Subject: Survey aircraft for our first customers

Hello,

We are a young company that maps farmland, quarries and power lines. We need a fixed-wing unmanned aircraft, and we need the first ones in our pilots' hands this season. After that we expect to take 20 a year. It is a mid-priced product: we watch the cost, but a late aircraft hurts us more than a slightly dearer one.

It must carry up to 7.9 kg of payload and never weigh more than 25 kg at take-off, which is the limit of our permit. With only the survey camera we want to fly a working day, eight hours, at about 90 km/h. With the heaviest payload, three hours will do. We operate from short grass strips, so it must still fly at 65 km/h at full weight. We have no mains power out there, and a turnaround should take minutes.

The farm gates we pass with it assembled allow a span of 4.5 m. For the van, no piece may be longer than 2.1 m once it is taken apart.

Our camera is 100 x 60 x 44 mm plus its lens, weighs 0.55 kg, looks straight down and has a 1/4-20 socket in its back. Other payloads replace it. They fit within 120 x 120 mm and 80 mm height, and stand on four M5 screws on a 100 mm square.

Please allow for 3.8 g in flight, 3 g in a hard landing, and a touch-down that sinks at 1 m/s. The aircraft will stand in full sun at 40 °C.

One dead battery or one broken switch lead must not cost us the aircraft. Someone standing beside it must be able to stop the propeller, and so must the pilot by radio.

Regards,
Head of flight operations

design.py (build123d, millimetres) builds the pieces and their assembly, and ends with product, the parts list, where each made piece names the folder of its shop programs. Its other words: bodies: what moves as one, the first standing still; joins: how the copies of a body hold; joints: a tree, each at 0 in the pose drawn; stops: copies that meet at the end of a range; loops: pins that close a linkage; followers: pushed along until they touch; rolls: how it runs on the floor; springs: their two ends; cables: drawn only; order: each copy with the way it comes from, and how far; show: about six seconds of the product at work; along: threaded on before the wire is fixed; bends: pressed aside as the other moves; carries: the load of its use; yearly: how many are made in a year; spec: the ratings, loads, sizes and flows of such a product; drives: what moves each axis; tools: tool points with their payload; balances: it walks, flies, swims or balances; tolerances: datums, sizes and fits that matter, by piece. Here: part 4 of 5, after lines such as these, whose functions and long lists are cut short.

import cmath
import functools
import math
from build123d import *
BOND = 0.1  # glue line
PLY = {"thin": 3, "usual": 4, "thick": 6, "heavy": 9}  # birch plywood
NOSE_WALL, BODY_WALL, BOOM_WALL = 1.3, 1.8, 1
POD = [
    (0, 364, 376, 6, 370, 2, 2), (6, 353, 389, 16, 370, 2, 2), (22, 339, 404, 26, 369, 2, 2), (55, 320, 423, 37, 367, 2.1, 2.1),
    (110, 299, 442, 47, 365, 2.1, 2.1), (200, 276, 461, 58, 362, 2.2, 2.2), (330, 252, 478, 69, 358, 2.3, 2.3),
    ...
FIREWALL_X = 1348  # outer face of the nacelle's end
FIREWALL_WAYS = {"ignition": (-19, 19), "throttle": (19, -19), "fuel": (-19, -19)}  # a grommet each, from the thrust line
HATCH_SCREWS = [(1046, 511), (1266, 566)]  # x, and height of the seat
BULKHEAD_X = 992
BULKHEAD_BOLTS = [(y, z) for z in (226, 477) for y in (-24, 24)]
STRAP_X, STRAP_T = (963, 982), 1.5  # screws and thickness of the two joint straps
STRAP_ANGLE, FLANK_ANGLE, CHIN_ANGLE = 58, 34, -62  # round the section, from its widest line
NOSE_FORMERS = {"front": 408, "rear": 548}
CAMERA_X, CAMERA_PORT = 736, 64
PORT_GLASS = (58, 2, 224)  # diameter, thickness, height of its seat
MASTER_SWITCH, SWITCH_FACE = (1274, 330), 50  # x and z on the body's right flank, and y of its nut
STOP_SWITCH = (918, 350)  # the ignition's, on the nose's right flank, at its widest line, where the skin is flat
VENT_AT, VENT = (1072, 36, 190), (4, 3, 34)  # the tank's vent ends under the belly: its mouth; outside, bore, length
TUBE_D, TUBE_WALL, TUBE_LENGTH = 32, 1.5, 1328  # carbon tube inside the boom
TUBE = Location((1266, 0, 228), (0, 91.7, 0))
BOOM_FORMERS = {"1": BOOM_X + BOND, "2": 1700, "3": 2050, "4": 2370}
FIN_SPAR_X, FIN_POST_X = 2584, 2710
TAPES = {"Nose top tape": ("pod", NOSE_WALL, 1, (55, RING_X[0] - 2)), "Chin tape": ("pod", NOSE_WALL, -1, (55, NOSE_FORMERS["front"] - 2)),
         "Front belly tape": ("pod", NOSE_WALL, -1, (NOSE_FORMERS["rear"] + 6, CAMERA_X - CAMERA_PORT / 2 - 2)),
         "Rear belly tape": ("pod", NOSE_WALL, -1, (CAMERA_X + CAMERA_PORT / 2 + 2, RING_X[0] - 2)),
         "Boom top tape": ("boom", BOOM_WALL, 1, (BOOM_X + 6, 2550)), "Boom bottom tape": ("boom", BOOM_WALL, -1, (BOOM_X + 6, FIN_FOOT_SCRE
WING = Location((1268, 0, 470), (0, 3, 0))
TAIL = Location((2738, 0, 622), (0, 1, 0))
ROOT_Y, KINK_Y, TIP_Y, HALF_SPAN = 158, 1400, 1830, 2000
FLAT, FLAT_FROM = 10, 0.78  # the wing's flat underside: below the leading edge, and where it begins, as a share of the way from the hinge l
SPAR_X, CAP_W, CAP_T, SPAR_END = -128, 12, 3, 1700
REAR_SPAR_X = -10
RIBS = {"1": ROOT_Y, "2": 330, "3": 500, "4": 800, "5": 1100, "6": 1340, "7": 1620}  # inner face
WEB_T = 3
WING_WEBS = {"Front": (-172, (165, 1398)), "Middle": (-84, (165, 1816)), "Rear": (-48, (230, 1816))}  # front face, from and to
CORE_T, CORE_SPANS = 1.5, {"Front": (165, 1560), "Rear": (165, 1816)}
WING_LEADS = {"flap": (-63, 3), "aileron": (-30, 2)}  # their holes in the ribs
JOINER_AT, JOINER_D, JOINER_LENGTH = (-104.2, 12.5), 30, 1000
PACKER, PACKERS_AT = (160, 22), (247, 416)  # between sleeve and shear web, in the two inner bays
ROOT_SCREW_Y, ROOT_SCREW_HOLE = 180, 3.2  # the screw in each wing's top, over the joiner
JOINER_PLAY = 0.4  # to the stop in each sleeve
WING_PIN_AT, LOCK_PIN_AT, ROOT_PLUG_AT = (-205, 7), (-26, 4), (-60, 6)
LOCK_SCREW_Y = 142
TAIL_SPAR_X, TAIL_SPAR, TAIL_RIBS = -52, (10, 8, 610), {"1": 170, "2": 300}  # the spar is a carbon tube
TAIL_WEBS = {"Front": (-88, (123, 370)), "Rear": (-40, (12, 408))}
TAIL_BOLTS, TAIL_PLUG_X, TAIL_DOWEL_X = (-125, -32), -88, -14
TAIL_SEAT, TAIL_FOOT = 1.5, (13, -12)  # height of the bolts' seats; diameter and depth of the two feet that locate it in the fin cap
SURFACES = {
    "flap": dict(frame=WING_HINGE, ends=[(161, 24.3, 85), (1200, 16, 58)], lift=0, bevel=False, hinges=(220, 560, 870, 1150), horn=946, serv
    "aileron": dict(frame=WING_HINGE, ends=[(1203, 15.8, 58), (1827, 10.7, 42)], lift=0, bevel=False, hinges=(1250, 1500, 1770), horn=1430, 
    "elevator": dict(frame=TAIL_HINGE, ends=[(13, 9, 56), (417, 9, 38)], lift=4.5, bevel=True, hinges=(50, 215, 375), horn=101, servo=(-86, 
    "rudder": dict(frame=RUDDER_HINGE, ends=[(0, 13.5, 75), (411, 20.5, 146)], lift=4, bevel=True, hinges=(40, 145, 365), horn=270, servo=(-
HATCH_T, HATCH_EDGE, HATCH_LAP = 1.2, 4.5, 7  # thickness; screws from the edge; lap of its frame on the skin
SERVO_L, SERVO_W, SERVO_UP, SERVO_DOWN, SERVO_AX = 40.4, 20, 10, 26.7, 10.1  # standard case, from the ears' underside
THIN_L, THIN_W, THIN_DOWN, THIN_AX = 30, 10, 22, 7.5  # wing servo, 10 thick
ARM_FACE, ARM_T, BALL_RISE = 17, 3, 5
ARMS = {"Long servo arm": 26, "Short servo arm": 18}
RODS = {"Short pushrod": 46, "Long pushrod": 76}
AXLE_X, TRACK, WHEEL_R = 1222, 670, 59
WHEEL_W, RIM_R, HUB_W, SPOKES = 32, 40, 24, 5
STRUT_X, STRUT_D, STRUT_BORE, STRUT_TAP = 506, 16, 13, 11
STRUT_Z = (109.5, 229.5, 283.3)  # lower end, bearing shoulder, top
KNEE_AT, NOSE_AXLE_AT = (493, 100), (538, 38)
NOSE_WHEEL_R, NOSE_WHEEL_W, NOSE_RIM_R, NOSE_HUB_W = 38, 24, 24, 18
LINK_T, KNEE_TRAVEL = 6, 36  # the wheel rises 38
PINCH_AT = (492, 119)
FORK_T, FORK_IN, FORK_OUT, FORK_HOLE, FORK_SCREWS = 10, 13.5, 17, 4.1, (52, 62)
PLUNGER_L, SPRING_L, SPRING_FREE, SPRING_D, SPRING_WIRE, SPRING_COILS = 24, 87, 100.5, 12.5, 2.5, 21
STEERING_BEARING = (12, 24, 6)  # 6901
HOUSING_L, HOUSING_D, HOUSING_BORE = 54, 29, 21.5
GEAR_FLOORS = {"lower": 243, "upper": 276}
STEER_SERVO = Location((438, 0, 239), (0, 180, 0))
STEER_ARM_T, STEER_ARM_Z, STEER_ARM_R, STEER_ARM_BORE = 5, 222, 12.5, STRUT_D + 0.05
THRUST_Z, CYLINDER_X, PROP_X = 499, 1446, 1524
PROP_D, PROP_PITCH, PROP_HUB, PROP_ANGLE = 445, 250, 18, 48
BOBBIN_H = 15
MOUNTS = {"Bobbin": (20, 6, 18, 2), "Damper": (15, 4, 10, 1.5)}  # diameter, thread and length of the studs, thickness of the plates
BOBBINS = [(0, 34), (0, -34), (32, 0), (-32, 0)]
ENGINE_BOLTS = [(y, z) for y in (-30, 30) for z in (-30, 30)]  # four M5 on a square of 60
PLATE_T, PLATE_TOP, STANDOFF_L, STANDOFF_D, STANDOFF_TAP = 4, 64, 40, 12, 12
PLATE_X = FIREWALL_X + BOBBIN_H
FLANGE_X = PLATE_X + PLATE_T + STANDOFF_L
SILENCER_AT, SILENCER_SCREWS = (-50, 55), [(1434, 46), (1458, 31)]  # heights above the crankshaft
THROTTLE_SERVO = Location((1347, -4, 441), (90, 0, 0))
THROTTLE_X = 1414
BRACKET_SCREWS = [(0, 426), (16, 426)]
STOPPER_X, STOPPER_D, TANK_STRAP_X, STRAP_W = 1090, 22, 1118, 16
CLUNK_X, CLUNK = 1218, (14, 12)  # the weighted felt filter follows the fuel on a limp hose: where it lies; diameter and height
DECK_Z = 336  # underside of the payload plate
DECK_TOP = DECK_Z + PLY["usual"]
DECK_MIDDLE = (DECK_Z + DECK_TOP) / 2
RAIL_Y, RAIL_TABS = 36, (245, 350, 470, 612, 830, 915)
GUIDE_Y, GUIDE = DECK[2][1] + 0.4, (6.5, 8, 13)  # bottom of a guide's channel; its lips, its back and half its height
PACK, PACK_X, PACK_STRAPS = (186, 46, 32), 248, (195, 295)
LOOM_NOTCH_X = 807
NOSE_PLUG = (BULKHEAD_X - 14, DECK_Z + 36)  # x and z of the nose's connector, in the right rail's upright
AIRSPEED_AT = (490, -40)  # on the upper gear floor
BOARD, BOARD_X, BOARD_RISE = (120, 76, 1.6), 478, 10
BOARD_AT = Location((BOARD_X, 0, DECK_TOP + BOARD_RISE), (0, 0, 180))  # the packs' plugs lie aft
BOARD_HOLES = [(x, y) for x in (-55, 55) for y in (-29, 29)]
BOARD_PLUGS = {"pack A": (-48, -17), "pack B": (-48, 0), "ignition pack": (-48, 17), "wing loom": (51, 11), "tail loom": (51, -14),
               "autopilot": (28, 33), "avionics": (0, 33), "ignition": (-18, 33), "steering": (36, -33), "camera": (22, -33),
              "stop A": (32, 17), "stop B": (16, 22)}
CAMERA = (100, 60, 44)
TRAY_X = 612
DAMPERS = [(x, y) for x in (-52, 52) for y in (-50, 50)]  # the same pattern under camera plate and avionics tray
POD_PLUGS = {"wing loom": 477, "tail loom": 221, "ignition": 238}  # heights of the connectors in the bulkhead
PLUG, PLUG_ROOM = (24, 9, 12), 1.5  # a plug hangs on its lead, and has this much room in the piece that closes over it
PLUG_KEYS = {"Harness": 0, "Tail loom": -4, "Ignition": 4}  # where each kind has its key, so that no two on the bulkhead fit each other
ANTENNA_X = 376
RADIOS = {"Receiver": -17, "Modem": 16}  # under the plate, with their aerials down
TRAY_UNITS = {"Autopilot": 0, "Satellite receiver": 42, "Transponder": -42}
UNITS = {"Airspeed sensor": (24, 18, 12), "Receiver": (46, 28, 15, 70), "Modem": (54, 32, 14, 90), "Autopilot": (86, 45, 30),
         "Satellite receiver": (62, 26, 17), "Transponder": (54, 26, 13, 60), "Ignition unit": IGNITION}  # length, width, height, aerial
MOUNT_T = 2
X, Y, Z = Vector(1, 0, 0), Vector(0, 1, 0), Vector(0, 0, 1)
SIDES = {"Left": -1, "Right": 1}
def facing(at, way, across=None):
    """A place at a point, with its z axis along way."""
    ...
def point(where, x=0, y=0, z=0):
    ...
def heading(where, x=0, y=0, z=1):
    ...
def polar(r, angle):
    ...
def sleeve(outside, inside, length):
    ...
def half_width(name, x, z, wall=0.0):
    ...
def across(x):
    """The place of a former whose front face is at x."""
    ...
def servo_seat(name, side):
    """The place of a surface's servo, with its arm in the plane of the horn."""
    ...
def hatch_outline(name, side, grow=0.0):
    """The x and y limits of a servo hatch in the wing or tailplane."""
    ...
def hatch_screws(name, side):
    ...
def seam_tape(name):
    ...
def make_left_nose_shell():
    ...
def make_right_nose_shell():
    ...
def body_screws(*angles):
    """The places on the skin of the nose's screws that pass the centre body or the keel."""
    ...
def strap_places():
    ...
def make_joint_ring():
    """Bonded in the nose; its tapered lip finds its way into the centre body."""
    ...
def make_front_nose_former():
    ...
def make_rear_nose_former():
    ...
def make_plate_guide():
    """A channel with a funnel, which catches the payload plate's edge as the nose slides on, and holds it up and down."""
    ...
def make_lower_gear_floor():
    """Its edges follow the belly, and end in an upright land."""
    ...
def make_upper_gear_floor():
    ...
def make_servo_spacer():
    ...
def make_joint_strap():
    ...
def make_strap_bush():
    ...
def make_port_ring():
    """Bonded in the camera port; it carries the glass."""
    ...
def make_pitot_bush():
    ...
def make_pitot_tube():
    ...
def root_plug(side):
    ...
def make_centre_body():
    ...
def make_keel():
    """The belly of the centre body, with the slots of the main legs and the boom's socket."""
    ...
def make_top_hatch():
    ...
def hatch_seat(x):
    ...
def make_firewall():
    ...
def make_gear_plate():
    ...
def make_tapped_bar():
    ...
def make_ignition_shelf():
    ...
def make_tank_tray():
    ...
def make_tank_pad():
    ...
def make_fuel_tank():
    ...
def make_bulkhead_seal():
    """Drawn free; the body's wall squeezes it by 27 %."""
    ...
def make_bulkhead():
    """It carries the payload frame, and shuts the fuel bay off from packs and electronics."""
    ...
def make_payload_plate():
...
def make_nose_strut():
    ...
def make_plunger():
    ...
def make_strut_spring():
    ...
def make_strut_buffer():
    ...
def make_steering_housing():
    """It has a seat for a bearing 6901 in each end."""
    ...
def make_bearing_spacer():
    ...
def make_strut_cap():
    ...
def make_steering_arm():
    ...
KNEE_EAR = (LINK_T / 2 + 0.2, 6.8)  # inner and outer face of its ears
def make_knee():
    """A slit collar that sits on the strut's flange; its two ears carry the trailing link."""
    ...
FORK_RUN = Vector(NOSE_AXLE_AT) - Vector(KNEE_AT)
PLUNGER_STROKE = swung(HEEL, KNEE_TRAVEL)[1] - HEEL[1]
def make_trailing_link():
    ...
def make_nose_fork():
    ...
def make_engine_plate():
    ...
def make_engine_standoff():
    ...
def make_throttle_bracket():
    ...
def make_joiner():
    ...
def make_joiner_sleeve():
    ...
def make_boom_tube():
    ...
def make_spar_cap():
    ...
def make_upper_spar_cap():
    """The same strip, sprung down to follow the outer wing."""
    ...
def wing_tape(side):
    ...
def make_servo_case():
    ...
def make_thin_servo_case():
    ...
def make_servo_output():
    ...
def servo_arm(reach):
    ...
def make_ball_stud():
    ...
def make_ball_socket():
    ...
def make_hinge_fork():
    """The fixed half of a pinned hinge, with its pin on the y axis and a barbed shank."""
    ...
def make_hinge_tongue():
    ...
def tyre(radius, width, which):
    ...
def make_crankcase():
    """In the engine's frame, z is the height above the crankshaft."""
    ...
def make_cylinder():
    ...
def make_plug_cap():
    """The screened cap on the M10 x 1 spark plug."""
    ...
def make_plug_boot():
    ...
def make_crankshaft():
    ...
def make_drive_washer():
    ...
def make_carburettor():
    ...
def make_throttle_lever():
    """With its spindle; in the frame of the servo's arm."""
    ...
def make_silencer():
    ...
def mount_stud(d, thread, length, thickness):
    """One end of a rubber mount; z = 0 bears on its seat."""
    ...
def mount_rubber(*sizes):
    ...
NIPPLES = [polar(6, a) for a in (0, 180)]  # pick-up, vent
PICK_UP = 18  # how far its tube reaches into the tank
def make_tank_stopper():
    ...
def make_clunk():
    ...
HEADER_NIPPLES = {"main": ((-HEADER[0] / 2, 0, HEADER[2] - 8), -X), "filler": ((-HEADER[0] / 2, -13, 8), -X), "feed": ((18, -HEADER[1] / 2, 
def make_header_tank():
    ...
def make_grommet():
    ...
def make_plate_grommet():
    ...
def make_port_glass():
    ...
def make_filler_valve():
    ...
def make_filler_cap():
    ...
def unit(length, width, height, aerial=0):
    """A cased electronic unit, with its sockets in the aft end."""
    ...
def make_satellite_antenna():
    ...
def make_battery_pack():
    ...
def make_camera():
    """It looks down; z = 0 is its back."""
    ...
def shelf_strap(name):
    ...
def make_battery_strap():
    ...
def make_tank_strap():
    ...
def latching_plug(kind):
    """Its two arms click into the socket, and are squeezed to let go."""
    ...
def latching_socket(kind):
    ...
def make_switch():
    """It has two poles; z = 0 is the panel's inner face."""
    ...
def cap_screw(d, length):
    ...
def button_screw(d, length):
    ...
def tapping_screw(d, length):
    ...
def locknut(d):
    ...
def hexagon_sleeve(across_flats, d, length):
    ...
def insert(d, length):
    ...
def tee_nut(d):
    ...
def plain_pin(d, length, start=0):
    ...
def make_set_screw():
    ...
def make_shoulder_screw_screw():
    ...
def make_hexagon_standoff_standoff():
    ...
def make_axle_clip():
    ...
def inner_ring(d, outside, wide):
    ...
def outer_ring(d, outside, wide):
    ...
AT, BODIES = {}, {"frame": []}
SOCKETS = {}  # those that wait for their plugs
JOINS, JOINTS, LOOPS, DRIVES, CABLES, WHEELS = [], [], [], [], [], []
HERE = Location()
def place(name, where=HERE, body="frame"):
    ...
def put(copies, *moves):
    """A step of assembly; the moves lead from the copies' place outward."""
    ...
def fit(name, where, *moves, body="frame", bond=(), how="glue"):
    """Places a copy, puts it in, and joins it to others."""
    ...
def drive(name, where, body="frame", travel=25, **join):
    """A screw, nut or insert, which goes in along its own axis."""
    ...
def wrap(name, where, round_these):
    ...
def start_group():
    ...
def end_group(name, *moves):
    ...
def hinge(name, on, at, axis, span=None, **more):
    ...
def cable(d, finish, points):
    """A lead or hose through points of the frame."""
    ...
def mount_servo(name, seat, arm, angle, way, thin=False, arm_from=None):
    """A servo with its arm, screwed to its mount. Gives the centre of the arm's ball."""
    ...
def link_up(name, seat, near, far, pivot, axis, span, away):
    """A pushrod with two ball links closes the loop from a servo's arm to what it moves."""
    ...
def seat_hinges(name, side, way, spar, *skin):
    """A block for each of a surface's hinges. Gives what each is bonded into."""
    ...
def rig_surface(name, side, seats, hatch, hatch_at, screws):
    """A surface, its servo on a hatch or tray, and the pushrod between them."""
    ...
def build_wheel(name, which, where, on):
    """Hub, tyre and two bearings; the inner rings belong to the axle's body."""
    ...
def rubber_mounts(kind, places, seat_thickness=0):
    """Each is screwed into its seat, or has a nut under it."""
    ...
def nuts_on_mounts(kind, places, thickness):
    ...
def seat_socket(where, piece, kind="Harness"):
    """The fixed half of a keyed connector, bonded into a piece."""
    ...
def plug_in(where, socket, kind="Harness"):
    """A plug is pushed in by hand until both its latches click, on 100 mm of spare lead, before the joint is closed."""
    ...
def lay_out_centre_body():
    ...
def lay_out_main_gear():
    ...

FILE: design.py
def lay_out_engine():
    axis = Pos(0, 0, THRUST_Z)
    mounts = [facing((FIREWALL_X, y, THRUST_Z + z), X) for y, z in BOBBINS]
    rubber_mounts("Bobbin", mounts)
    start_group()
    fit("Engine plate", axis * across(PLATE_X))
    for y, z in (FIREWALL_WAYS["ignition"], FIREWALL_WAYS["fuel"]):
        drive("Plate grommet", facing((PLATE_X, y, THRUST_Z + z), X))
    for y, z in ENGINE_BOLTS:
        drive("Engine standoff", facing((PLATE_X + PLATE_T, y, THRUST_Z + z), X))
        drive("Cap screw M5x14", facing((PLATE_X, y, THRUST_Z + z), -X))
    start_group()
    fit("Throttle bracket", HERE)
    near = mount_servo("throttle", THROTTLE_SERVO, "Short servo arm", -127.5, Z, thin=True)
    end_group("throttle servo", -X * 40)
    for y, z in BRACKET_SCREWS:
        drive("Tapping screw 2.9x13", facing((PLATE_X + PLATE_T, y, z), X))
    end_group("engine mount", X * 60)
    nuts_on_mounts("Bobbin", mounts, PLATE_T)
    lever, plug = Pos(THROTTLE_X - THROTTLE_SERVO.position.X, 0, 0) * THROTTLE_SERVO * Rot(0, 0, -127.5), Pos(CYLINDER_X + 10, 0, THRUST_Z + 96)
    put([place("Crankcase", axis), place("Cylinder", axis), place("Carburettor", axis), place("Plug cap", plug), place("Plug boot", plug),
         place("Crankshaft", axis, "propeller"), place("Drive washer", facing((PROP_X - 5, 0, THRUST_Z), X), "propeller"), place("Throttle lever", lever, "throttle")], X * 120)
    for y, z in ENGINE_BOLTS:
        drive("Cap screw M5x14", facing((FLANGE_X + 5, y, THRUST_Z + z), X), travel=120)
    fit("Silencer", axis, -Y * 60)
    for x, z in SILENCER_SCREWS:
        drive("Cap screw M4x12", facing((x, -29, THRUST_Z + z), -Y), travel=50)
    link_up("throttle", THROTTLE_SERVO, near, point(lever, ARMS["Short servo arm"], 0, ARM_FACE + BALL_RISE), lever.position, -Y, (0, 75), -Z)
    hinge("propeller", "frame", (PROP_X, 0, THRUST_Z), -X)  # clockwise from behind, which draws the left-hand nut tight
    DRIVES.append({"joint": "propeller", "by": ["Crankcase-1", "Crankshaft-1"], "rated": 2.9, "peak": 3.1, "speed": 8600 * 6, "brake": False})


def lay_out_propeller():
    hub = facing((PROP_X, 0, THRUST_Z), X, (0, *polar(1, 90 + PROP_ANGLE)))
    drive("Propeller", hub * Pos(0, 0, PROP_HUB / 2), "propeller", 60)
    drive("Propeller washer", hub * Pos(0, 0, PROP_HUB), "propeller")
    drive("Locknut M8", hub * Pos(0, 0, PROP_HUB + 4), "propeller")


def lay_out_boom(body, keel):
    start_group()
    start_group()
    tube = fit("Boom tube", TUBE, bond=[keel])
    formers = [fit(f"Boom former {k}", across(x), heading(TUBE) * (2620 - x), bond=[tube]) for k, x in BOOM_FORMERS.items()]
    formers.append(fit("Fin root", HERE, heading(TUBE) * 50, bond=[tube]))
    formers.append(fit("Fin spar", across(FIN_SPAR_X), Z * 60, bond=formers[-1:]))
    JOINS.extend([formers[0], piece, "glue"] for piece in (body, keel))
    end_group("boom frame")
    start_group()
    right = fit("Right boom shell", HERE, bond=formers)
    laps = [fit(name, HERE, -Y * 40, bond=[right]) for name, (shell, *_) in TAPES.items() if shell == "boom"]
    laps += [fit("Screw pad", where * Pos(0, 0, -BOOM_WALL - BOND), -Y * 40, bond=[right]) for where in fin_foot_screws()]
    end_group("right boom shell", Y * 60)
    post = fit("Fin post", across(FIN_POST_X), -Y * 40, bond=[right])
    for which, upright in (("Front", formers[-1]), ("Rear", post)):  # a spare tray holds them in line while the glue sets
        fit(f"{which} fin rib", HERE, -Y * 40, bond=[right, upright])
    seats = seat_hinges("rudder", 1, -Y, post)
    start_group()
    left = fit("Left boom shell", HERE, bond=[*formers, *laps, post, right])
    fit("Fin frame", HERE, Y * 40, bond=[left])
    end_group("left boom shell", -Y * 60)
    for where in fin_foot_screws():
        drive("Tapping screw 2.9x6.5", where)
    start_group()
    cap = fit("Fin cap", HERE, bond=[left, right, formers[-1], post])
    for x in TAIL_BOLTS:
        drive("Insert M5", TAIL * Pos(x, 0, TAIL_FOOT[1]), bond=[cap], how="press")
    fit("Dowel 4x16", TAIL * Pos(TAIL_DOWEL_X, 0, -14), heading(TAIL) * 30, bond=[cap])
    SOCKETS["tail"] = seat_socket(tail_plug(), cap)
    end_group("fin cap", Z * 60)
    rig_surface("rudder", 1, seats, "Servo tray", HERE, [("Tapping screw 2.9x13", facing(at, -Y)) for at in tray_screws()])
    fit("Fin hatch", HERE, -Y * 40)
    for at in fin_screws():
        drive("Tapping screw 2.9x9.5", facing(at, -Y))
    end_group("boom", heading(TUBE) * 120)


def lay_out_tailplane():
    up = heading(TAIL)
    plug_in(tail_plug(), SOCKETS["tail"])
    start_group()
    lower = fit("Lower tail skin", TAIL)
    inside = [fit("Tail tape", TAIL * Rot(90 - 90 * side, 0, 0), heading(TAIL, 12, 0, 0), up * 30, bond=[lower]) for side in (-1, 1)]
    start_group()
    core = fit("Tail core", TAIL, bond=[lower])
    spar = fit("Tail spar", TAIL * facing((TAIL_SPAR_X, -TAIL_SPAR[2] / 2, 0), Y), -Y * 450, bond=[core])
    for side in (-1, 1):
        inside += [fit(f"Tail rib {k}", TAIL * Plane.XZ.offset(-side * y - PLY["thin"] / 2).location, Y * side * (330 - y), bond=[lower, spar]) for k, y in TAIL_RIBS.items()]
    end_group("tail frame", up * 40)
    seats = {}
    for side in (-1, 1):
        inside += [fit(f"{which} tail web", TAIL * spanwise(x, WEB_T, side), up * 30, bond=[lower]) for which, (x, _) in TAIL_WEBS.items()]
        inside.append(fit("Tail rear spar", TAIL * spanwise(REAR_SPAR_X, PLY["thin"], side), up * 30, bond=[lower]))
        seats[side] = seat_hinges("elevator", side, up, inside[-1])
    upper = fit("Upper tail skin", TAIL, up * 40, bond=[lower, core, *inside])
    for name, side in SIDES.items():
        fit(f"{name} tail tip", TAIL, Y * side * 30, bond=[upper, lower])
        rig_surface("elevator", side, seats[side], f"{name} tail hatch", TAIL, [("Tapping screw 2.2x6.5", TAIL * facing(at, -Z)) for at in tail_screws(side)])
    end_group("tailplane", up * 60)
    for x in TAIL_BOLTS:
        drive("Button screw M5x22", TAIL * Pos(x, 0, TAIL_SEAT), travel=40)


def spanwise(x, thickness, side):
    """The place of a spar, drawn for the right side, on either side."""
    return facing((x + thickness * (side < 0), 0, 0), X * side, Y * side)


def lay_out_wing(name, side):
    up, out = heading(WING), Y * side

    def rib_at(y, thickness):
        return WING * Plane.XZ.offset(-side * y - thickness * (side > 0)).location

    caps_at = WING * Pos(SPAR_X, 0, 0) * Rot(0, 0, 90 - 90 * side)
    plug_in(root_plug(side), SOCKETS[name])
    start_group()
    lower = fit(f"{name} lower skin", WING)
    tape = fit(f"{name} wing tape", WING, heading(WING, 20, 0, 0), up * 50, bond=[lower])
    low_cap = fit("Spar cap", caps_at, up * 50, bond=[lower])
    for surface in ("flap", "aileron"):
        xs, ys = hatch_outline(surface, side)
        fit("Hatch frame", WING * Pos(sum(xs) / 2, sum(ys) / 2, FLOOR), up * 50, bond=[lower])
    lying = WING * Pos(0, 0, FLOOR + CORE_T * (side < 0)) * Rot(90 - 90 * side, 0, 0)
    cores = {which: fit(f"{which} skin core", lying, up * 50, bond=[lower]) for which in CORE_SPANS}
    ribs = [fit(f"Wing rib {k}", rib_at(y, PLY["thin"]), up * 60, bond=[low_cap, cores["Rear"]]) for k, y in list(RIBS.items())[1:]]
    web = fit("Spar web", WING * spanwise(SPAR_X - PLY["thin"] / 2, PLY["thin"], side), up * 60, bond=[low_cap, *ribs])
    packers = [fit("Sleeve packer", WING * Pos(0, side * y, JOINER_AT[1]) * spanwise(SPAR_X + PLY["thin"] / 2 + BOND, PLY["thick"], side), up * 50, bond=[web]) for y in PACKERS_AT]
    top_cap = fit("Upper spar cap", caps_at, up * 30, bond=[web])
    webs = [fit(f"{which} wing web", WING * spanwise(x, WEB_T, side), up * 60, bond=[cores["Rear"] if x > SPAR_X else lower]) for which, (x, _) in WING_WEBS.items()]
    rear = fit("Rear spar", WING * spanwise(REAR_SPAR_X, PLY["usual"], side), up * 50, bond=[lower])
    seats = {surface: seat_hinges(surface, side, up, rear, lower) for surface in ("flap", "aileron")}
    start_group()
    root = fit("Wing rib 1", rib_at(ROOT_Y, PLY["thick"]), bond=[lower, web])
    inner_face = side * (ROOT_Y + PLY["thick"])
    drive("Lock pin", WING * facing((LOCK_PIN_AT[0], inner_face, LOCK_PIN_AT[1]), Y * side, Z), travel=40, bond=[root])
    fit("Dowel 6x28", WING * facing((WING_PIN_AT[0], inner_face + side * 4, WING_PIN_AT[1]), -Y * side), out * 40, bond=[root])
    end_group(f"{name.lower()} root rib", -out * 40)
    start_group()
    socket = fit("Joiner sleeve", WING * facing((JOINER_AT[0], side * ROOT_Y, JOINER_AT[1]), out), bond=[root, *ribs[:2], *packers])
    drive("Joiner stop", WING * facing((JOINER_AT[0], side * (JOINER_LENGTH / 2 + JOINER_PLAY), JOINER_AT[1]), out), bond=[socket])
    end_group(f"{name.lower()} sleeve", -out * 380)
    saddle = fit("Sleeve saddle", WING * Pos(0, side * ROOT_SCREW_Y), up * 30, bond=[socket])
    upper = fit(f"{name} upper skin", WING, up * 70, bond=[lower, tape, root, top_cap, rear, saddle, *webs, *ribs])
    drive("Tapping screw 2.9x6.5", WING * root_screw(side))
    fit(f"{name} wing tip", WING, out * 40, bond=[upper, lower])
    for surface in ("flap", "aileron"):
        shift = [a - b for a, b in ((SURFACES[surface]["servo"][0], SURFACES["aileron"]["servo"][0]), (side * SURFACES[surface]["horn"], side * SURFACES["aileron"]["horn"]))]
        screws = [("Tapping screw 2.2x6.5", WING * facing((*at, FLOOR - HATCH_T), -Z)) for at in hatch_screws(surface, side)]
        rig_surface(surface, side, seats[surface], f"{name} servo hatch", WING * Pos(*shift, 0), screws)
    end_group(f"{name.lower()} wing", out * 400)
    drive("Button screw M4x16", WING * facing((LOCK_PIN_AT[0], side * LOCK_SCREW_Y, 2.5 - FLAT), -Z))


def pod_plug(z):
    return facing((BULKHEAD_X - 3 + PLUG[2], 0, z), X, Y)


def nose_plug():
    return facing((NOSE_PLUG[0], RAIL_Y - PLY["usual"] / 2 + PLUG[2], NOSE_PLUG[1]), Y, Z)


def lay_out_payload():
    start_group()
    deck = fit("Payload plate", Pos(0, 0, DECK_Z))
    rails = [fit("Payload rail", Pos(0, 0, DECK_Z) * Plane.XZ.offset(-side * RAIL_Y - PLY["usual"] / 2).location, -Z * 160, bond=[deck]) for side in (-1, 1)]
    bulkhead = fit("Bulkhead", across(BULKHEAD_X), X * 30, bond=[deck, *rails])
    for kind, z in zip(PLUG_KEYS, POD_PLUGS.values()):
        plug_in(pod_plug(z), seat_socket(pod_plug(z), bulkhead, kind), kind)
    fit("Bulkhead seal", across(BULKHEAD_X), X * 30, bond=[bulkhead])
    SOCKETS["nose"] = seat_socket(nose_plug(), rails[1])
    packs = [fit("Battery pack", Pos(PACK_X, 0, DECK_TOP + k * PACK[2]), Z * 40) for k in range(3)]
    for x in PACK_STRAPS:
        wrap("Battery strap", across(x - STRAP_W / 2), [deck, *packs])
    fit("Satellite antenna", Pos(ANTENNA_X, 0, DECK_TOP), Z * 40, bond=[deck])  # on adhesive foam tape, as are the radios
    for name, y in RADIOS.items():
        fit(name, Pos(TRAY_X, y, DECK_Z) * Rot(0, 180, 0), -Z * 60, bond=[deck])
    for x, y in BOARD_HOLES:
        drive("Board standoff", Pos(BOARD_X + x, y, DECK_TOP))
        drive("Button screw M3x8", facing((BOARD_X + x, y, DECK_Z), -Z))
    drive("Power board", BOARD_AT)
    for x, y in BOARD_HOLES:
        drive("Button screw M3x6", Pos(BOARD_X + x, y, DECK_TOP + BOARD_RISE + BOARD[2]))
    for at in (CAMERA_X, TRAY_X):
        mounts, top = [Pos(at + x, y, DECK_TOP) for x, y in DAMPERS], Pos(at, 0, DECK_TOP + BOBBIN_H)
        rubber_mounts("Damper", mounts, PLY["usual"])
        carrier = drive("Camera plate" if at == CAMERA_X else "Avionics tray", top)
        nuts_on_mounts("Damper", mounts, MOUNT_T)
    for name, y in TRAY_UNITS.items():
        fit(name, top * Pos(0, y, MOUNT_T) * Rot(0, 0, 180), Z * 40, bond=[carrier])  # on adhesive foam tape
    fit("Camera", Pos(CAMERA_X, 0, DECK_TOP + BOBBIN_H), -Z * 90)
    drive("Camera screw", Pos(CAMERA_X, 0, DECK_TOP + BOBBIN_H + MOUNT_T))
    end_group("payload frame", -X * 60)
    for y, z in BULKHEAD_BOLTS:
        drive("Cap screw M4x12", facing((BULKHEAD_X, y, z), -X), travel=40)


def lay_out_nose_leg():
    leg, foot = "nose steering", Pos(STRUT_X, 0, STRUT_Z[0])
    start_group()
    strut = fit("Nose strut", foot, body=leg)
    fit("Knee", foot, Z * 200, body=leg, bond=[strut], how="clamp")
    drive("Cap screw M3x14", facing((PINCH_AT[0], -KNEE_EAR[1], PINCH_AT[1]), -Y), leg)
    fit("Steering arm", Pos(STRUT_X, 0, STEER_ARM_Z), Z * 80, body=leg)
    drive("Set screw M3x5", facing((STRUT_X + STRUT_FLAT[0] + 5, 0, STEER_ARM_Z + STEER_ARM_T / 2), X), leg)
    fit("Strut buffer", Pos(STRUT_X, 0, SPRING_FOOT + SPRING_L), -Z * 120, body=leg, bond=[strut])
    fit("Strut spring", Pos(STRUT_X, 0, SPRING_FOOT), -Z * 120, body=leg)
    fit("Plunger", Pos(STRUT_X, 0, SPRING_FOOT - PLUNGER_L), -Z * 70, body="plunger")
    start_group()
    way = Vector(-FORK_RUN.X, 0, -FORK_RUN.Y).normalized()
    axle = Vector(NOSE_AXLE_AT[0], 0, NOSE_AXLE_AT[1])
    fit("Nose fork", facing(axle, way.cross(Y), way) * Pos(0, 0, -FORK_T / 2), body="nose fork")
    fit("Trailing link", facing((KNEE_AT[0], LINK_T / 2, KNEE_AT[1]), -Y, X), way * 30, body="nose fork")
    for at in FORK_SCREWS:
        drive("Button screw M4x14", facing(axle + way * at - Y * KNEE_EAR[1], -Y), "nose fork")
    start_group()
    build_wheel("nose wheel", "nose", facing(axle - Y * NOSE_HUB_W / 2, Y), "nose fork")
    for side in (-1, 1):
        drive("Outer wheel spacer", facing(axle + Y * side * NOSE_HUB_W / 2, Y * side), "nose fork")
    end_group("nose wheel", -way * 60)
    drive("Cap screw M4x40", facing(axle - Y * FORK_OUT, -Y), "nose fork", 50)
    drive("Locknut M4", facing(axle + Y * FORK_OUT, Y), "nose fork")
    end_group("nose fork", -Z * 40)
    drive("Knee screw", facing((KNEE_AT[0], KNEE_EAR[0], KNEE_AT[1]), -Y), leg)
    drive("Nut M3", facing((KNEE_AT[0], KNEE_EAR[1], KNEE_AT[1]), Y), leg)
    end_group("nose leg", -Z * 90)
    drive("Strut cap", Pos(STRUT_X, 0, STRUT_Z[1] + HOUSING_L), leg)
    drive("Button screw M5x10", Pos(STRUT_X, 0, STRUT_Z[1] + HOUSING_L + 2), leg)
    hinge("nose fork", leg, (KNEE_AT[0], 0, KNEE_AT[1]), -Y, (0, KNEE_TRAVEL))
    JOINTS.append({"name": "plunger", "type": "slide", "on": leg, "moves": "plunger", "at": [STRUT_X, 0, SPRING_FOOT], "axis": [0, 0, 1], "range": [0, round(PLUNGER_STROKE + 0.2, 1)]})


def lay_out_nose():
    plug_in(nose_plug(), SOCKETS["nose"])
    start_group()
    start_group()
    rear = fit("Rear nose former", across(NOSE_FORMERS["rear"]))
    floors = [fit(f"{which.capitalize()} gear floor", Pos(0, 0, z), -X * 30, bond=[rear]) for which, z in GEAR_FLOORS.items()]
    front = fit("Front nose former", across(NOSE_FORMERS["front"]), -X * 30, bond=floors)
    for side in (-1, 1):
        fit("Plate guide", Pos(NOSE_FORMERS["front"], side * GUIDE_Y, DECK_MIDDLE) * Rot(90 - 90 * side, 0, 0), -Y * side * 20, bond=[front])
    fit("Airspeed sensor", Pos(*AIRSPEED_AT, GEAR_FLOORS["upper"] + PLY["thick"]), Z * 30, bond=floors[1:])  # on adhesive foam tape
    housing = fit("Steering housing", Pos(STRUT_X, 0, STRUT_Z[1]), -Z * 70, bond=floors)
    for z, way in ((0, -Z), (HOUSING_L - STEERING_BEARING[2], Z)):
        at = Pos(STRUT_X, 0, STRUT_Z[1] + z)
        if z:
            drive("Bearing spacer", Pos(STRUT_X, 0, STRUT_Z[1] + STEERING_BEARING[2]), "nose steering", 60)
        rings = put([place("Steering bearing outer ring", at), place("Steering bearing inner ring", at, "nose steering")], way * 20)
        JOINS.append([rings[0], housing, "glue"])
    fit("Servo spacer", Pos(0, 0, STEER_SERVO.position.Z), -Z * 20, bond=floors[:1])
    near = mount_servo("nose steering", STEER_SERVO, "Long servo arm", -90, -Z)
    lay_out_nose_leg()
    link_up("nose steering", STEER_SERVO, near, near + X * (STRUT_X - near.X), Vector(STRUT_X, 0, STRUT_Z[1]), Z, (-30, 30), -Y)
    end_group("nose gear")
    start_group()
    right = fit("Right nose shell", HERE, bond=[front, rear, *floors])
    tapes = [fit(name, HERE, -Y * 40, bond=[right]) for name, (shell, *_) in TAPES.items() if shell == "pod"]
    x, z = STOP_SWITCH
    flank_y = half_width("pod", x, z)
    fit("Switch", facing((x, flank_y - NOSE_WALL - 0.02, z), Y, X), -Y * 40)
    drive("Switch nut", facing((x, flank_y, z), Y))
    end_group("right nose shell", Y * 120)
    left = fit("Left nose shell", HERE, -Y * 120, bond=[front, rear, *floors, *tapes, right])
    start_group()
    ring = fit("Joint ring", HERE, bond=[left, right])
    for where in strap_places() + body_screws():
        drive("Insert M3", where * Pos(0, 0, -3), bond=[ring], how="press")
    end_group("joint ring", X * 50)
    start_group()
    port = fit("Port ring", HERE, bond=[left, right])
    drive("Port glass", Pos(CAMERA_X, 0, PORT_GLASS[2]), bond=[port])
    end_group("camera port", -Z * 30)
    tip_at = facing((0, 0, POD[0][4]), -X)
    start_group()  # the hose is led out through the nose's tip and wired on the tube; the bush is then set in silicone, so that the probe can be drawn again
    bush = fit("Pitot bush", tip_at, bond=[left, right])
    drive("Pitot tube", tip_at * Pos(0, 0, -20), travel=60, bond=[bush])
    end_group("pitot probe", -X * 40)
    end_group("nose", -X * 900)
    for where in strap_places():
        drive("Joint strap", where)
    for where in strap_places() + body_screws(STRAP_ANGLE):
        drive("Button screw M3x8", where * Pos(0, 0, STRAP_T))
    for where in body_screws(FLANK_ANGLE, CHIN_ANGLE):
        drive("Button screw M3x8", where)


lay_out_boom(*lay_out_centre_body())
lay_out_main_gear()
lay_out_engine()
lay_out_payload()
lay_out_nose()
fit("Top hatch", HERE, Z * 80)
for screw_x, _ in HATCH_SCREWS:
    drive("Button screw M3x30" if screw_x < 1100 else "Button screw M3x14", Pos(screw_x, 0, hatch_seat(screw_x)), travel=40)
fit("Joiner", WING * facing((JOINER_AT[0], -JOINER_LENGTH / 2, JOINER_AT[1]), Y), -Y * 700)
for wing in SIDES.items():
    lay_out_wing(*wing)
lay_out_tailplane()
lay_out_propeller()

# ================================================================ leads and hoses, all
# Servo rail: packs A and B (7.4 V, 30 A each), joined on the power board by transistors switched as diodes (2 milliohms at most when hot),
#   then the master's four transistors and a fuse for each servo.
#   Six standard servos (2.7 A stalled, 4 A fuses) and three thin ones (1.6 A, 3 A fuses) draw 21 A at most; each has its own supply wire and an output of the autopilot.
#   Wing loom, by the upper plug: flaps, ailerons, throttle. Tail loom, by the lowest plug: rudder, elevators, master loop A. Steering and airspeed sensor: by the nose's plug.
#   Each servo's lead has its own plug and 100 mm to spare
# Avionics rail: its own diode from each pack, a 3 A fuse, two transistors side by side and a hold-up capacitor; then 5 V, 3 A from the board's converter,
#   for autopilot, receiver, modem, satellite receiver, transponder and airspeed sensor (1.7 A). The camera takes 7.4 V, 0.55 A through a 2 A fuse.
#   A spare output of the autopilot fires the camera's shutter; the camera's flash contact marks each exposure on the satellite receiver's event input.
# The master fails on: the switch is closed to turn servos and avionics off, so a bouncing contact or a broken lead changes nothing in flight.
#   It has two channels, each with its own pole, loop, plug and transistors, and either carries both rails alone: a short in one loop or one transistor changes nothing.
# Ignition rail (7.4 V, 0.8 A): all three packs, each through its own diode, then a 3 A fuse, the board's opto-coupled cut-off and the ignition stop switch.
#   The switch's two poles lie side by side, each on its own lead from the board through the nose's plug, so that one broken lead changes nothing.
#   From the board the feed goes on to the ignition unit, on a lead and plug that it shares only with master loop B.
#   That switch, the master switch or the autopilot's command stops the engine. Without the radio link the autopilot flies on.
# Fuel: clunk, header tank, the carburettor's pump. The belly valve fills the header tank, and the main tank through it.
#   The vent hose rises in a loop, and then runs down to the pipe under the belly, so that an overflow falls clear. Hoses are wired on their nipples
LEAD, LOOM, FUEL = "black rubber", "#303030 plastic", "#e0c030 plastic"


def on_board(name, rise=0):
    return point(BOARD_AT, *BOARD_PLUGS[name], BOARD[2] + rise)


def from_board(name, rise=12):
    return [on_board(name), on_board(name, rise)]


def socket_of(name, y=0, out=0):
    """A point in front of the sockets of a cased unit."""
    length, _, height, *_ = UNITS[name]
    return point(AT[name][0], length / 2 - 3 + out, y, height / 2)


def into(name, y=0, out=12):
    return [socket_of(name, y, out), socket_of(name, y)]


def servo_lead(seat, thin=False, out=0):
    """Where a lead leaves a servo's base."""
    return point(seat, -14, 0, -(THIN_DOWN if thin else SERVO_DOWN) - out)


def wire_payload():
    front = PACK_X - PACK[0] / 2
    for k, name in enumerate(("pack A", "pack B", "ignition pack")):  # 480 long, so that they reach the packs in the bay too
        z, lane = DECK_TOP + 18 + 28 * k, 388 + 6 * k
        cable(4.5, "red rubber", [(front, 0, z), (front - 8, 1, z), (front - 19, 15, z), (front - 8, 29, z), (front + 20, 30, z), (330, 30, z), (410, 27, lane), (470, 26, lane),
                                  on_board(name, lane - 353) - X * 18, *from_board(name, 16)[::-1]])
    for name, y, z in (("autopilot", 9, 381), ("avionics", 13, 374)):
        cable(4, LOOM, [*from_board(name), (on_board(name).X + 16, -28, z), (530, -26, z), *into("Autopilot", y, 18)])
    for name, y, socket in (("Receiver", -8, 5), ("Modem", 8, -5)):
        cable(2.5, LEAD, [*into(name, 0, 16)[::-1], (554, y, 329), (545, y, 342), (545, y, 360), *into("Autopilot", socket, 14)])
    for name, side in (("Satellite receiver", 1), ("Transponder", -1)):
        cable(2.5, LEAD, [*into(name, side * 5, 16)[::-1], (554, side * 29, 370), *into("Autopilot", -side * 16.5)])
    cable(2.5, LEAD, [(ANTENNA_X + 24, 0, DECK_TOP + 3), (420, 2, DECK_TOP + 3), (528, 14, DECK_TOP + 3), (543, 23, 349), (547, 33, 362), (560, 40, 366), *into("Satellite receiver", 0, 8)])
    cable(3, LEAD, [*from_board("camera"), (475, 37, 374), (530, 37, 370), (546, 30, 352), (566, 26, 346), (660, 10, 346), (CAMERA_X - CAMERA[0] / 2, 8, 346)])
    camera = CAMERA_X - CAMERA[0] / 2
    cable(2.5, LEAD, [*into("Autopilot", -10)[::-1], (549, 14, 366), (549, 17, 353), (564, 14, 348), (660, 1, 348), (camera, 0, 348)])  # shutter
    cable(2.5, LEAD, [*into("Satellite receiver", -5, 8)[::-1], (566, 45, 376), (548, 41, 377), (537, 32, 364), (544, 22, 354), (564, 19, 352), (660, -6, 352), (camera, -8, 352)])  # exposure mark
    for d, y, onward in ((3, 10, [(480, 18, 410), on_board("steering", 34) + X * 10, *from_board("steering")[::-1]]), (2.5, 6, [(548, 3, 420), (543, 1, 386), *into("Autopilot", 0, 14)])):
        back = point(nose_plug(), y - 8, 0, -PLUG[2])
        cable(d, LEAD, [back, back - Y * 10, (978, y, 400), (974, y, 450), (950, y, 468), (800, y, 466), (590, y, 440), *onward])
    for k, name in enumerate(("stop A", "stop B")):
        back, y = point(nose_plug(), -6 - 4 * k, 0, -PLUG[2]), -14 - 4 * k
        cable(2.5, "red rubber", [back, back - Y * 10, (978, y, 400), (974, y, 450), (950, y, 468), (800, y, 466), (590, y, 440), (500, y - 2, 414 - 4 * k),
                                  on_board(name, 39) + X * 9, *from_board(name)[::-1]])
    ends = {name: point(pod_plug(z), z=-PLUG[2]) for name, z in POD_PLUGS.items()}
    cable(7, LOOM, [*from_board("wing loom", 36), (460, -9, 416), (560, -3, 436), (800, 0, 470), ends["wing loom"] - X * 40, ends["wing loom"]])
    cable(7, LOOM, [*from_board("tail loom", 36), (460, 13, 418), (560, 26, 412), (660, 44, 394), (770, 53, 384), (LOOM_NOTCH_X - 3, 54, 362), (LOOM_NOTCH_X, 54, 330),
                    (818, 51, 282), (866, 26, 232), ends["tail loom"] - X * 60, ends["tail loom"]])
    cable(4, "red rubber", [*from_board("ignition"), (516, -43, 374), (560, -58, 375), (680, -58, 375), (785, -55, 373), (LOOM_NOTCH_X - 2, -54, 358), (LOOM_NOTCH_X, -54, 330),
                            (818, -51, 282), (866, -32, 236), (930, -12, 232), ends["ignition"] - (14, 0, 2), ends["ignition"]])


def wire_nose():
    """All of this stays in the nose when it is drawn off, tied along its wall; the bight lets the plug be reached with the nose 100 short of home."""
    for d, z, start in ((3, 304, [servo_lead(STEER_SERVO), servo_lead(STEER_SERVO, out=18), (468, 16, 294), (505, 46, 298)]),
                        (2.5, 300, [*into("Airspeed sensor")[::-1], (527, -26, 289), (532, 10, 290), (534, 40, 294)])):
        back = point(nose_plug(), 2 * (z - 302), 0, PLUG[2])
        cable(d, LEAD, [*start, (550, 52, z), (600, 72, z), (800, 79, z), (860, 72, z - 32), (905, 72, z - 32), (935, 80, z + 10), (955, 77, back.Z - 8), back + (-4, 11, 0), back])
    x, z = STOP_SWITCH
    for k in (0, 1):  # a lead for each pole of the ignition stop switch
        back = point(nose_plug(), 8.5, 3 * k - 1.5, PLUG[2])
        cable(2.5, "red rubber", [(x - 4.5, half_width("pod", x, z) - NOSE_WALL - 13, z + 6 * k - 3), (895, 73, z + 6 * k - 4), (860 - 6 * k, 73, 318), (880, 72, 286 - 4 * k),
                                  (905, 74, 290 - 4 * k), (927 + 4 * k, 80, 326 - 4 * k), (947 + 4 * k, 77, 370), back + (-4, 11, 0), back])
    port = point(AT["Airspeed sensor"][0], z=UNITS["Airspeed sensor"][2])
    cable(4, "clear", [(20, 0, POD[0][4]), (60, 0, 364), (120, -4, 322), (170, 18, 312), (230, -18, 298), (330, -32, 300), (410, -35, 301), port + (-26, 0, 12), port + (-7, 0, 10), port])


def through_firewall(way, dy=0, dz=0, to=FIREWALL_X + 2):
    y, z = FIREWALL_WAYS[way]
    return [(x, y + dy, THRUST_Z + z + dz) for x in (FIREWALL_X - 24, to)]


def over_joiner(y):
    return [(1120, y, 506), (1164, y, 512), (1200, y, 510)]


def along_flank(z):
    """Between the tank and the body's right wall."""
    return [(x, half_width("pod", x, z) - 12, z) for x in (1140, 1162, 1215)]


def wire_centre_body():
    upper, lower, middle = (point(pod_plug(z), z=PLUG[2]) for z in POD_PLUGS.values())
    for side in (-1, 1):
        cable(5, LOOM, [upper + Y * side * 8, upper + (20, side * 10, 2), (1080, side * 26, 494), *over_joiner(side * 28)[:2], (1196, side * 42, 502), (1208, side * 76, 486),
                        point(root_plug(side), z=-40), point(root_plug(side), z=-PLUG[2])])
    cable(3, LEAD, [upper, upper + (20, 0, 2), (1080, 14, 494), *over_joiner(16), *through_firewall("throttle"), (1357, 23, 472), (1356, 26, 458), (1346, 30, 446),
                    servo_lead(THROTTLE_SERVO, True, 8) + X * 2, servo_lead(THROTTLE_SERVO, True)])
    x, master = MASTER_SWITCH
    poles = [[(x - 4.5, SWITCH_FACE - 16, master + dz)] for dz in (-3, 3)]
    to_unit = [(1276, 22, 377), (1278, 6, 420), (1282, 4, 490), (1286, 6, 522), *into("Ignition unit", 10, 14)]
    for start, ahead, z, finish, onward in ((lower + Y * 8, 1114, master - 3, LEAD, poles[0]), (middle + Y * 4, 1107, master + 3, LEAD, poles[1]),
                                            (middle + Y * 8, 1100, 365, "red rubber", to_unit)):
        cable(3, finish, [start, start + (14, 6, 0), (ahead - 34, start.Y + 12, start.Z), (ahead - 14, 34, 236), (ahead - 5, 54, 245), (ahead, 65, 258), (ahead + 6, 72, z - 38),
                          *along_flank(z), (1252, 43, z), (1261, 37, z), *onward])
    cable(6, "#c9c4b4 plastic", [*into("Ignition unit", -10, 18)[::-1], *through_firewall("ignition", 0, 1.5, PLATE_X + PLATE_T + 2), (1388, -13, 526), (1399, -6, 550), (1408, 0, 592),
                                 (1424, 0, 603), point(AT["Plug boot"][0], -17, 0, 16)])  # screened high-tension lead
    cable(2.5, LEAD, [*into("Ignition unit", -2, 18)[::-1], *through_firewall("ignition", 0, -3.5, PLATE_X + PLATE_T + 2), (1385, -25, 508), (1402, -33, 503), (1470, -31, 503),
                      (1490, -18, THRUST_Z + 4)])  # timing sensor


def lay_fuel_hoses():
    pick_up, vent = (point(AT["Tank stopper"][0], x, y, 8) for x, y in NIPPLES)
    main, filler, feed = (point(AT["Header tank"][0], *at) + way * 8 for at, way in HEADER_NIPPLES.values())
    inside, clunk = pick_up - Z * (8 + PICK_UP), point(AT["Clunk"][0], z=CLUNK[1] + 8)
    cable(5, FUEL, [inside, inside - Z * 20, (1112, 0, 370), (1160, 0, 325), clunk + (-12, 0, 24), clunk + Z * 6, clunk])
    cable(5, FUEL, [pick_up, pick_up + Z * 20, (pick_up.X + 1, 0, 526), main - (10, 0, 1), main])
    cable(5, FUEL, [feed, feed + (2, -6, 0), (1196, -44, 537), (1260, -40, 534), (1284, -32, 524), (1304, -22, 492), *through_firewall("fuel", 0, 0, PLATE_X + PLATE_T + 2),
                    (1386, -4, 480), (1399, 7, 473), (THROTTLE_X - 6, 9, THROTTLE_SERVO.position.Z + 20)])

    def down_the_corner(side):
        """Between the tank's front corner and the body's wall."""
        return [(x, side * y, z) for x, y, z in ((1070, 30, 504), (1052, 40, 488), (1030, 46, 474), (1011, 57, 461), (1004, 67, 440), (1005, 72, 400), (1005, 72, 300), (1012, 69, 262), (1020, 66, 250), (1028, 52, 245))]

    valve, pipe = point(AT["Filler valve"][0], z=18), Vector(VENT_AT) + Z * VENT[2]
    cable(5, FUEL, [filler, filler - X * 10, (1090, -19, 520), *down_the_corner(-1), (1033, -22, 242), valve + (0, -3, 12), valve])
    cable(5, FUEL, [vent, vent + Z * 20, (1080, 11, 507), *down_the_corner(1), (1042, 38, 245), (1060, 34, 243), pipe + (-1, 0, 8), pipe])


def wire_wing(side):
    start = point(root_plug(side), z=PLUG[2])
    for name, (x, z) in WING_LEADS.items():
        seat = servo_seat(name, side)
        bight = [point(WING, *at) for at in ((x / 3 - 46, side * 184, 10), (x / 2 - 36, side * 204, 20), (x, side * 224, 8), (x, side * 270, z + 12))]
        ribs = [point(WING, x, side * y, z) for y in sorted([*RIBS.values(), SURFACES["flap"]["horn"]]) if ROOT_Y < y < SURFACES[name]["horn"]]
        cable(3, LEAD, [start + X * (x + 46) / 3, *bight, *ribs, servo_lead(seat, out=14), servo_lead(seat)])


def wire_tail():
    """The tail loom is laid before the boom is bonded on."""
    lower, seat = point(pod_plug(POD_PLUGS["tail loom"]), z=PLUG[2]), servo_seat("rudder", 1)
    for y, d in ((-2, 3), (2, 4)):
        way = [lower + Y * y, lower + (10, y + 3, 0), (1040, y + 10, 223), (1150, y, 218), (1200, y, 218), (1245, y, 220),
               *(point(TUBE, 8, y, z) for z in (10, 80, TUBE_LENGTH - 60)), point(TUBE, 0, y, TUBE_LENGTH - 2), (2612, y, 200)]
        if y < 0:
            cable(d, LEAD, [*way, (2606, -3, 250), (2606, -3, 360), servo_lead(seat, out=22) - X * 14, servo_lead(seat, out=10), servo_lead(seat)])
        else:
            cable(d, LOOM, [*way, (2610, 3, 250), (2608, 2, 420), (2640, 0, 555), point(tail_plug(), z=-PLUG[2] - 14), point(tail_plug(), z=-PLUG[2])])
    for side in (-1, 1):
        seat = servo_seat("elevator", side)
        cable(2.5, LEAD, [point(tail_plug(), 0, side * 2, PLUG[2]), point(tail_plug(), 0, side * 7, PLUG[2] + 3.5), point(TAIL, TAIL_PLUG_X - 4, side * 20, 3),
                          point(TAIL, TAIL_PLUG_X + 18, side * 34, 2), point(TAIL, TAIL_PLUG_X - 2, side * 44, 2), point(seat, -16, 0, -THIN_DOWN - 10), point(seat, -16, 0, -THIN_DOWN)])


wire_payload()
wire_nose()
wire_centre_body()
lay_fuel_hoses()
for wing in SIDES.values():
    wire_wing(wing)
wire_tail()


def copies(name, piece):
    return [where * piece for where in AT[name]]


if __name__ == "__main__":
    assembly = Compound(children=[
        *copies("Centre body", make_centre_body()),  # Centre body
        *copies("Insert M4", insert(4, 6)),  # Insert M4
        *copies("Insert M3", insert(3, 4)),  # Insert M3
        *copies("Insert M5", insert(5, 8)),  # Insert M5
        *copies("Firewall", make_firewall()),  # Firewall
        *copies("Tee nut M6", tee_nut(6)),  # Tee nut M6
        *copies("Grommet", make_grommet()),  # Grommet
        *copies("Plate grommet", make_plate_grommet()),  # Plate grommet
        *copies("Tapped bar", make_tapped_bar()),  # Tapped bar
        *copies("Gear plate", make_gear_plate()),  # Gear plate
        *copies("Cap screw M5x16", cap_screw(5, 16)),  # Cap screw M5x16
        *copies("Strap bush", make_strap_bush()),  # Strap bush
        *copies("Keel", make_keel()),  # Keel
        *copies("Filler valve", make_filler_valve()),  # Filler valve
        *copies("Filler cap", make_filler_cap()),  # Filler cap
        *copies("Vent pipe", sleeve(*VENT)),  # Vent pipe
        *copies("Cap screw M5x30", cap_screw(5, 30)),  # Cap screw M5x30
        *copies("Harness socket", latching_socket("Harness")),  # Harness socket
        *copies("Switch", make_switch()),  # Switch
        *copies("Switch nut", hexagon_sleeve(10, 6, 3)),  # Switch nut
        *copies("Ignition shelf", make_ignition_shelf()),  # Ignition shelf
        *copies("Ignition unit", unit(*UNITS["Ignition unit"])),  # Ignition unit
        *copies("Ignition strap", shelf_strap("Ignition")),  # Ignition strap
        *copies("Header tank", make_header_tank()),  # Header tank
        *copies("Header strap", shelf_strap("Header")),  # Header strap
        *copies("Tank tray", make_tank_tray()),  # Tank tray
        *copies("Tank pad", make_tank_pad()),  # Tank pad
        *copies("Fuel tank", make_fuel_tank()),  # Fuel tank
        *copies("Clunk", make_clunk()),  # Clunk
        *copies("Tank stopper", make_tank_stopper()),  # Tank stopper
        *copies("Tank strap", make_tank_strap()),  # Tank strap
        *copies("Boom tube", make_boom_tube()),  # Boom tube
        *copies("Boom former 1", make_boom_former_1()),  # Boom former 1
        *copies("Boom former 2", make_boom_former_2()),  # Boom former 2
        *copies("Boom former 3", make_boom_former_3()),  # Boom former 3
        *copies("Boom former 4", make_boom_former_4()),  # Boom former 4
        *copies("Fin spar", make_fin_spar()),  # Fin spar
        *copies("Fin root", make_fin_root()),  # Fin root
        *copies("Front fin rib", make_front_fin_rib()),  # Front fin rib
        *copies("Rear fin rib", make_rear_fin_rib()),  # Rear fin rib
        *copies("Servo tray", make_servo_tray()),  # Servo tray
        *copies("Right boom shell", make_right_boom_shell()),  # Right boom shell
        *copies("Boom top tape", seam_tape("Boom top tape")),  # Boom top tape
        *copies("Boom bottom tape", seam_tape("Boom bottom tape")),  # Boom bottom tape
        *copies("Screw pad", make_screw_pad()),  # Screw pad
        *copies("Fin post", make_fin_post()),  # Fin post
        *copies("Hinge block", make_hinge_block()),  # Hinge block
        *copies("Left boom shell", make_left_boom_shell()),  # Left boom shell
        *copies("Fin frame", make_fin_frame()),  # Fin frame
        *copies("Tapping screw 2.9x6.5", tapping_screw(2.9, 6.5)),  # Tapping screw 2.9x6.5
        *copies("Fin cap", make_fin_cap()),  # Fin cap
        *copies("Dowel 4x16", plain_pin(4, 16)),  # Dowel 4x16
        *copies("Rudder", make_rudder()),  # Rudder
        *copies("Horn", make_horn()),  # Horn
        *copies("Hinge fork", make_hinge_fork()),  # Hinge fork
        *copies("Hinge tongue", make_hinge_tongue()),  # Hinge tongue
        *copies("Fin hatch", make_fin_hatch()),  # Fin hatch
        *copies("Servo case", make_servo_case()),  # Servo case
        *copies("Servo output", make_servo_output()),  # Servo output
        *copies("Tapping screw 2.9x9.5", tapping_screw(2.9, 9.5)),  # Tapping screw 2.9x9.5
        *copies("Long servo arm", servo_arm(ARMS["Long servo arm"])),  # Long servo arm
        *copies("Button screw M3x6", button_screw(3, 6)),  # Button screw M3x6
        *copies("Short pushrod", plain_pin(3, RODS["Short pushrod"], -RODS["Short pushrod"])),  # Short pushrod
        *copies("Nut M3", hexagon_sleeve(5.5, 3, 2.4)),  # Nut M3
        *copies("Ball link socket", make_ball_socket()),  # Ball link socket
        *copies("Ball link stud", make_ball_stud()),  # Ball link stud
        *copies("Main leg", make_main_leg()),  # Main leg
        *copies("Main axle", make_main_axle()),  # Main axle
        *copies("Locknut M6", locknut(6)),  # Locknut M6
        *copies("Main hub", make_main_hub()),  # Main hub
        *copies("Main tyre", tyre(WHEEL_R, WHEEL_W, "main")),  # Main tyre
        *copies("Main bearing outer ring", outer_ring(*HUBS["main"][2])),  # Main bearing outer ring
        *copies("Main bearing inner ring", inner_ring(*HUBS["main"][2])),  # Main bearing inner ring
        *copies("Axle clip", make_axle_clip()),  # Axle clip
        *copies("Cap screw M6x12", cap_screw(6, 12)),  # Cap screw M6x12
        *copies("Bobbin stud", mount_stud(*MOUNTS["Bobbin"])),  # Bobbin stud
        *copies("Bobbin rubber", mount_rubber(*MOUNTS["Bobbin"])),  # Bobbin rubber
        *copies("Engine plate", make_engine_plate()),  # Engine plate
        *copies("Engine standoff", make_engine_standoff()),  # Engine standoff
        *copies("Cap screw M5x14", cap_screw(5, 14)),  # Cap screw M5x14
        *copies("Throttle bracket", make_throttle_bracket()),  # Throttle bracket
        *copies("Thin servo case", make_thin_servo_case()),  # Thin servo case
        *copies("Thin servo output", make_servo_output()),  # Thin servo output
        *copies("Short servo arm", servo_arm(ARMS["Short servo arm"])),  # Short servo arm
        *copies("Tapping screw 2.2x6.5", tapping_screw(2.2, 6.5)),  # Tapping screw 2.2x6.5
        *copies("Tapping screw 2.9x13", tapping_screw(2.9, 13)),  # Tapping screw 2.9x13
        *copies("Crankcase", make_crankcase()),  # Crankcase
        *copies("Cylinder", make_cylinder()),  # Cylinder
        *copies("Carburettor", make_carburettor()),  # Carburettor
        *copies("Plug cap", make_plug_cap()),  # Plug cap
        *copies("Plug boot", make_plug_boot()),  # Plug boot
        *copies("Crankshaft", make_crankshaft()),  # Crankshaft
        *copies("Drive washer", make_drive_washer()),  # Drive washer
        *copies("Throttle lever", make_throttle_lever()),  # Throttle lever
        *copies("Silencer", make_silencer()),  # Silencer
        *copies("Cap screw M4x12", cap_screw(4, 12)),  # Cap screw M4x12
        *copies("Payload plate", make_payload_plate()),  # Payload plate
        *copies("Payload rail", make_payload_rail()),  # Payload rail
        *copies("Bulkhead", make_bulkhead()),  # Bulkhead
        *copies("Harness plug", latching_plug("Harness")),  # Harness plug
        *copies("Tail loom socket", latching_socket("Tail loom")),  # Tail loom socket
        *copies("Tail loom plug", latching_plug("Tail loom")),  # Tail loom plug
        *copies("Ignition socket", latching_socket("Ignition")),  # Ignition socket
        *copies("Ignition plug", latching_plug("Ignition")),  # Ignition plug
        *copies("Bulkhead seal", make_bulkhead_seal()),  # Bulkhead seal
        *copies("Battery pack", make_battery_pack()),  # Battery pack
        *copies("Battery strap", make_battery_strap()),  # Battery strap
        *copies("Satellite antenna", make_satellite_antenna()),  # Satellite antenna
        *copies("Receiver", unit(*UNITS["Receiver"])),  # Receiver
        *copies("Modem", unit(*UNITS["Modem"])),  # Modem
        *copies("Board standoff", make_hexagon_standoff_standoff()),  # Board standoff
        *copies("Button screw M3x8", button_screw(3, 8)),  # Button screw M3x8
        *copies("Power board", make_power_board()),  # Power board
        *copies("Damper stud", mount_stud(*MOUNTS["Damper"])),  # Damper stud
        *copies("Damper rubber", mount_rubber(*MOUNTS["Damper"])),  # Damper rubber
        *copies("Locknut M4", locknut(4)),  # Locknut M4
        *copies("Camera plate", make_camera_plate()),  # Camera plate
        *copies("Avionics tray", make_avionics_tray()),  # Avionics tray
        *copies("Autopilot", unit(*UNITS["Autopilot"])),  # Autopilot
        *copies("Satellite receiver", unit(*UNITS["Satellite receiver"])),  # Satellite receiver
        *copies("Transponder", unit(*UNITS["Transponder"])),  # Transponder
        *copies("Camera", make_camera()),  # Camera
        *copies("Camera screw", cap_screw(6.35, 8)),  # Camera screw
        *copies("Rear nose former", make_rear_nose_former()),  # Rear nose former
        *copies("Lower gear floor", make_lower_gear_floor()),  # Lower gear floor
        *copies("Upper gear floor", make_upper_gear_floor()),  # Upper gear floor
        *copies("Front nose former", make_front_nose_former()),  # Front nose former
        *copies("Plate guide", make_plate_guide()),  # Plate guide
        *copies("Airspeed sensor", unit(*UNITS["Airspeed sensor"])),  # Airspeed sensor
        *copies("Steering housing", make_steering_housing()),  # Steering housing
        *copies("Steering bearing outer ring", outer_ring(*STEERING_BEARING)),  # Steering bearing outer ring
        *copies("Steering bearing inner ring", inner_ring(*STEERING_BEARING)),  # Steering bearing inner ring
        *copies("Bearing spacer", make_bearing_spacer()),  # Bearing spacer
        *copies("Servo spacer", make_servo_spacer()),  # Servo spacer
        *copies("Nose strut", make_nose_strut()),  # Nose strut
        *copies("Knee", make_knee()),  # Knee
        *copies("Cap screw M3x14", cap_screw(3, 14)),  # Cap screw M3x14
        *copies("Steering arm", make_steering_arm()),  # Steering arm
        *copies("Set screw M3x5", make_set_screw()),  # Set screw M3x5
        *copies("Strut spring", make_strut_spring()),  # Strut spring
        *copies("Strut buffer", make_strut_buffer()),  # Strut buffer
        *copies("Plunger", make_plunger()),  # Plunger
        *copies("Nose fork", make_nose_fork()),  # Nose fork
        *copies("Trailing link", make_trailing_link()),  # Trailing link
        *copies("Button screw M4x14", button_screw(4, 14)),  # Button screw M4x14
        *copies("Nose hub", make_nose_hub()),  # Nose hub
        *copies("Nose tyre", tyre(NOSE_WHEEL_R, NOSE_WHEEL_W, "nose")),  # Nose tyre
        *copies("Nose bearing outer ring", outer_ring(*HUBS["nose"][2])),  # Nose bearing outer ring
        *copies("Nose bearing inner ring", inner_ring(*HUBS["nose"][2])),  # Nose bearing inner ring
        *copies("Inner wheel spacer", make_inner_wheel_spacer()),  # Inner wheel spacer
        *copies("Outer wheel spacer", make_outer_wheel_spacer()),  # Outer wheel spacer
        *copies("Cap screw M4x40", cap_screw(4, 40)),  # Cap screw M4x40
        *copies("Knee screw", make_shoulder_screw_screw()),  # Knee screw
        *copies("Strut cap", make_strut_cap()),  # Strut cap
        *copies("Button screw M5x10", button_screw(5, 10)),  # Button screw M5x10
        *copies("Right nose shell", make_right_nose_shell()),  # Right nose shell
        *copies("Nose top tape", seam_tape("Nose top tape")),  # Nose top tape
        *copies("Chin tape", seam_tape("Chin tape")),  # Chin tape
        *copies("Front belly tape", seam_tape("Front belly tape")),  # Front belly tape
        *copies("Rear belly tape", seam_tape("Rear belly tape")),  # Rear belly tape
        *copies("Left nose shell", make_left_nose_shell()),  # Left nose shell
        *copies("Joint ring", make_joint_ring()),  # Joint ring
        *copies("Port ring", make_port_ring()),  # Port ring
        *copies("Port glass", make_port_glass()),  # Port glass
        *copies("Pitot bush", make_pitot_bush()),  # Pitot bush
        *copies("Pitot tube", make_pitot_tube()),  # Pitot tube
        *copies("Joint strap", make_joint_strap()),  # Joint strap
        *copies("Top hatch", make_top_hatch()),  # Top hatch
        *copies("Button screw M3x30", button_screw(3, 30)),  # Button screw M3x30
        *copies("Button screw M3x14", button_screw(3, 14)),  # Button screw M3x14
        *copies("Joiner", make_joiner()),  # Joiner
        *copies("Left lower skin", make_left_lower_skin()),  # Left lower skin
        *copies("Left wing tape", wing_tape(-1)),  # Left wing tape
        *copies("Spar cap", make_spar_cap()),  # Spar cap
        *copies("Hatch frame", make_hatch_frame()),  # Hatch frame
        *copies("Front skin core", make_front_skin_core()),  # Front skin core
        *copies("Rear skin core", make_rear_skin_core()),  # Rear skin core
        *copies("Wing rib 2", make_wing_rib_2()),  # Wing rib 2
        *copies("Wing rib 3", make_wing_rib_3()),  # Wing rib 3
        *copies("Wing rib 4", make_wing_rib_4()),  # Wing rib 4
        *copies("Wing rib 5", make_wing_rib_5()),  # Wing rib 5
        *copies("Wing rib 6", make_wing_rib_6()),  # Wing rib 6
        *copies("Wing rib 7", make_wing_rib_7()),  # Wing rib 7
        *copies("Spar web", make_spar_web()),  # Spar web
        *copies("Sleeve packer", make_sleeve_packer()),  # Sleeve packer
        *copies("Upper spar cap", make_upper_spar_cap()),  # Upper spar cap
        *copies("Front wing web", make_front_wing_web()),  # Front wing web
        *copies("Middle wing web", make_middle_wing_web()),  # Middle wing web
        *copies("Rear wing web", make_rear_wing_web()),  # Rear wing web
        *copies("Rear spar", make_rear_spar()),  # Rear spar
        *copies("Wing rib 1", make_wing_rib_1()),  # Wing rib 1
        *copies("Lock pin", make_lock_pin()),  # Lock pin
        *copies("Dowel 6x28", plain_pin(6, 28)),  # Dowel 6x28
        *copies("Joiner sleeve", make_joiner_sleeve()),  # Joiner sleeve
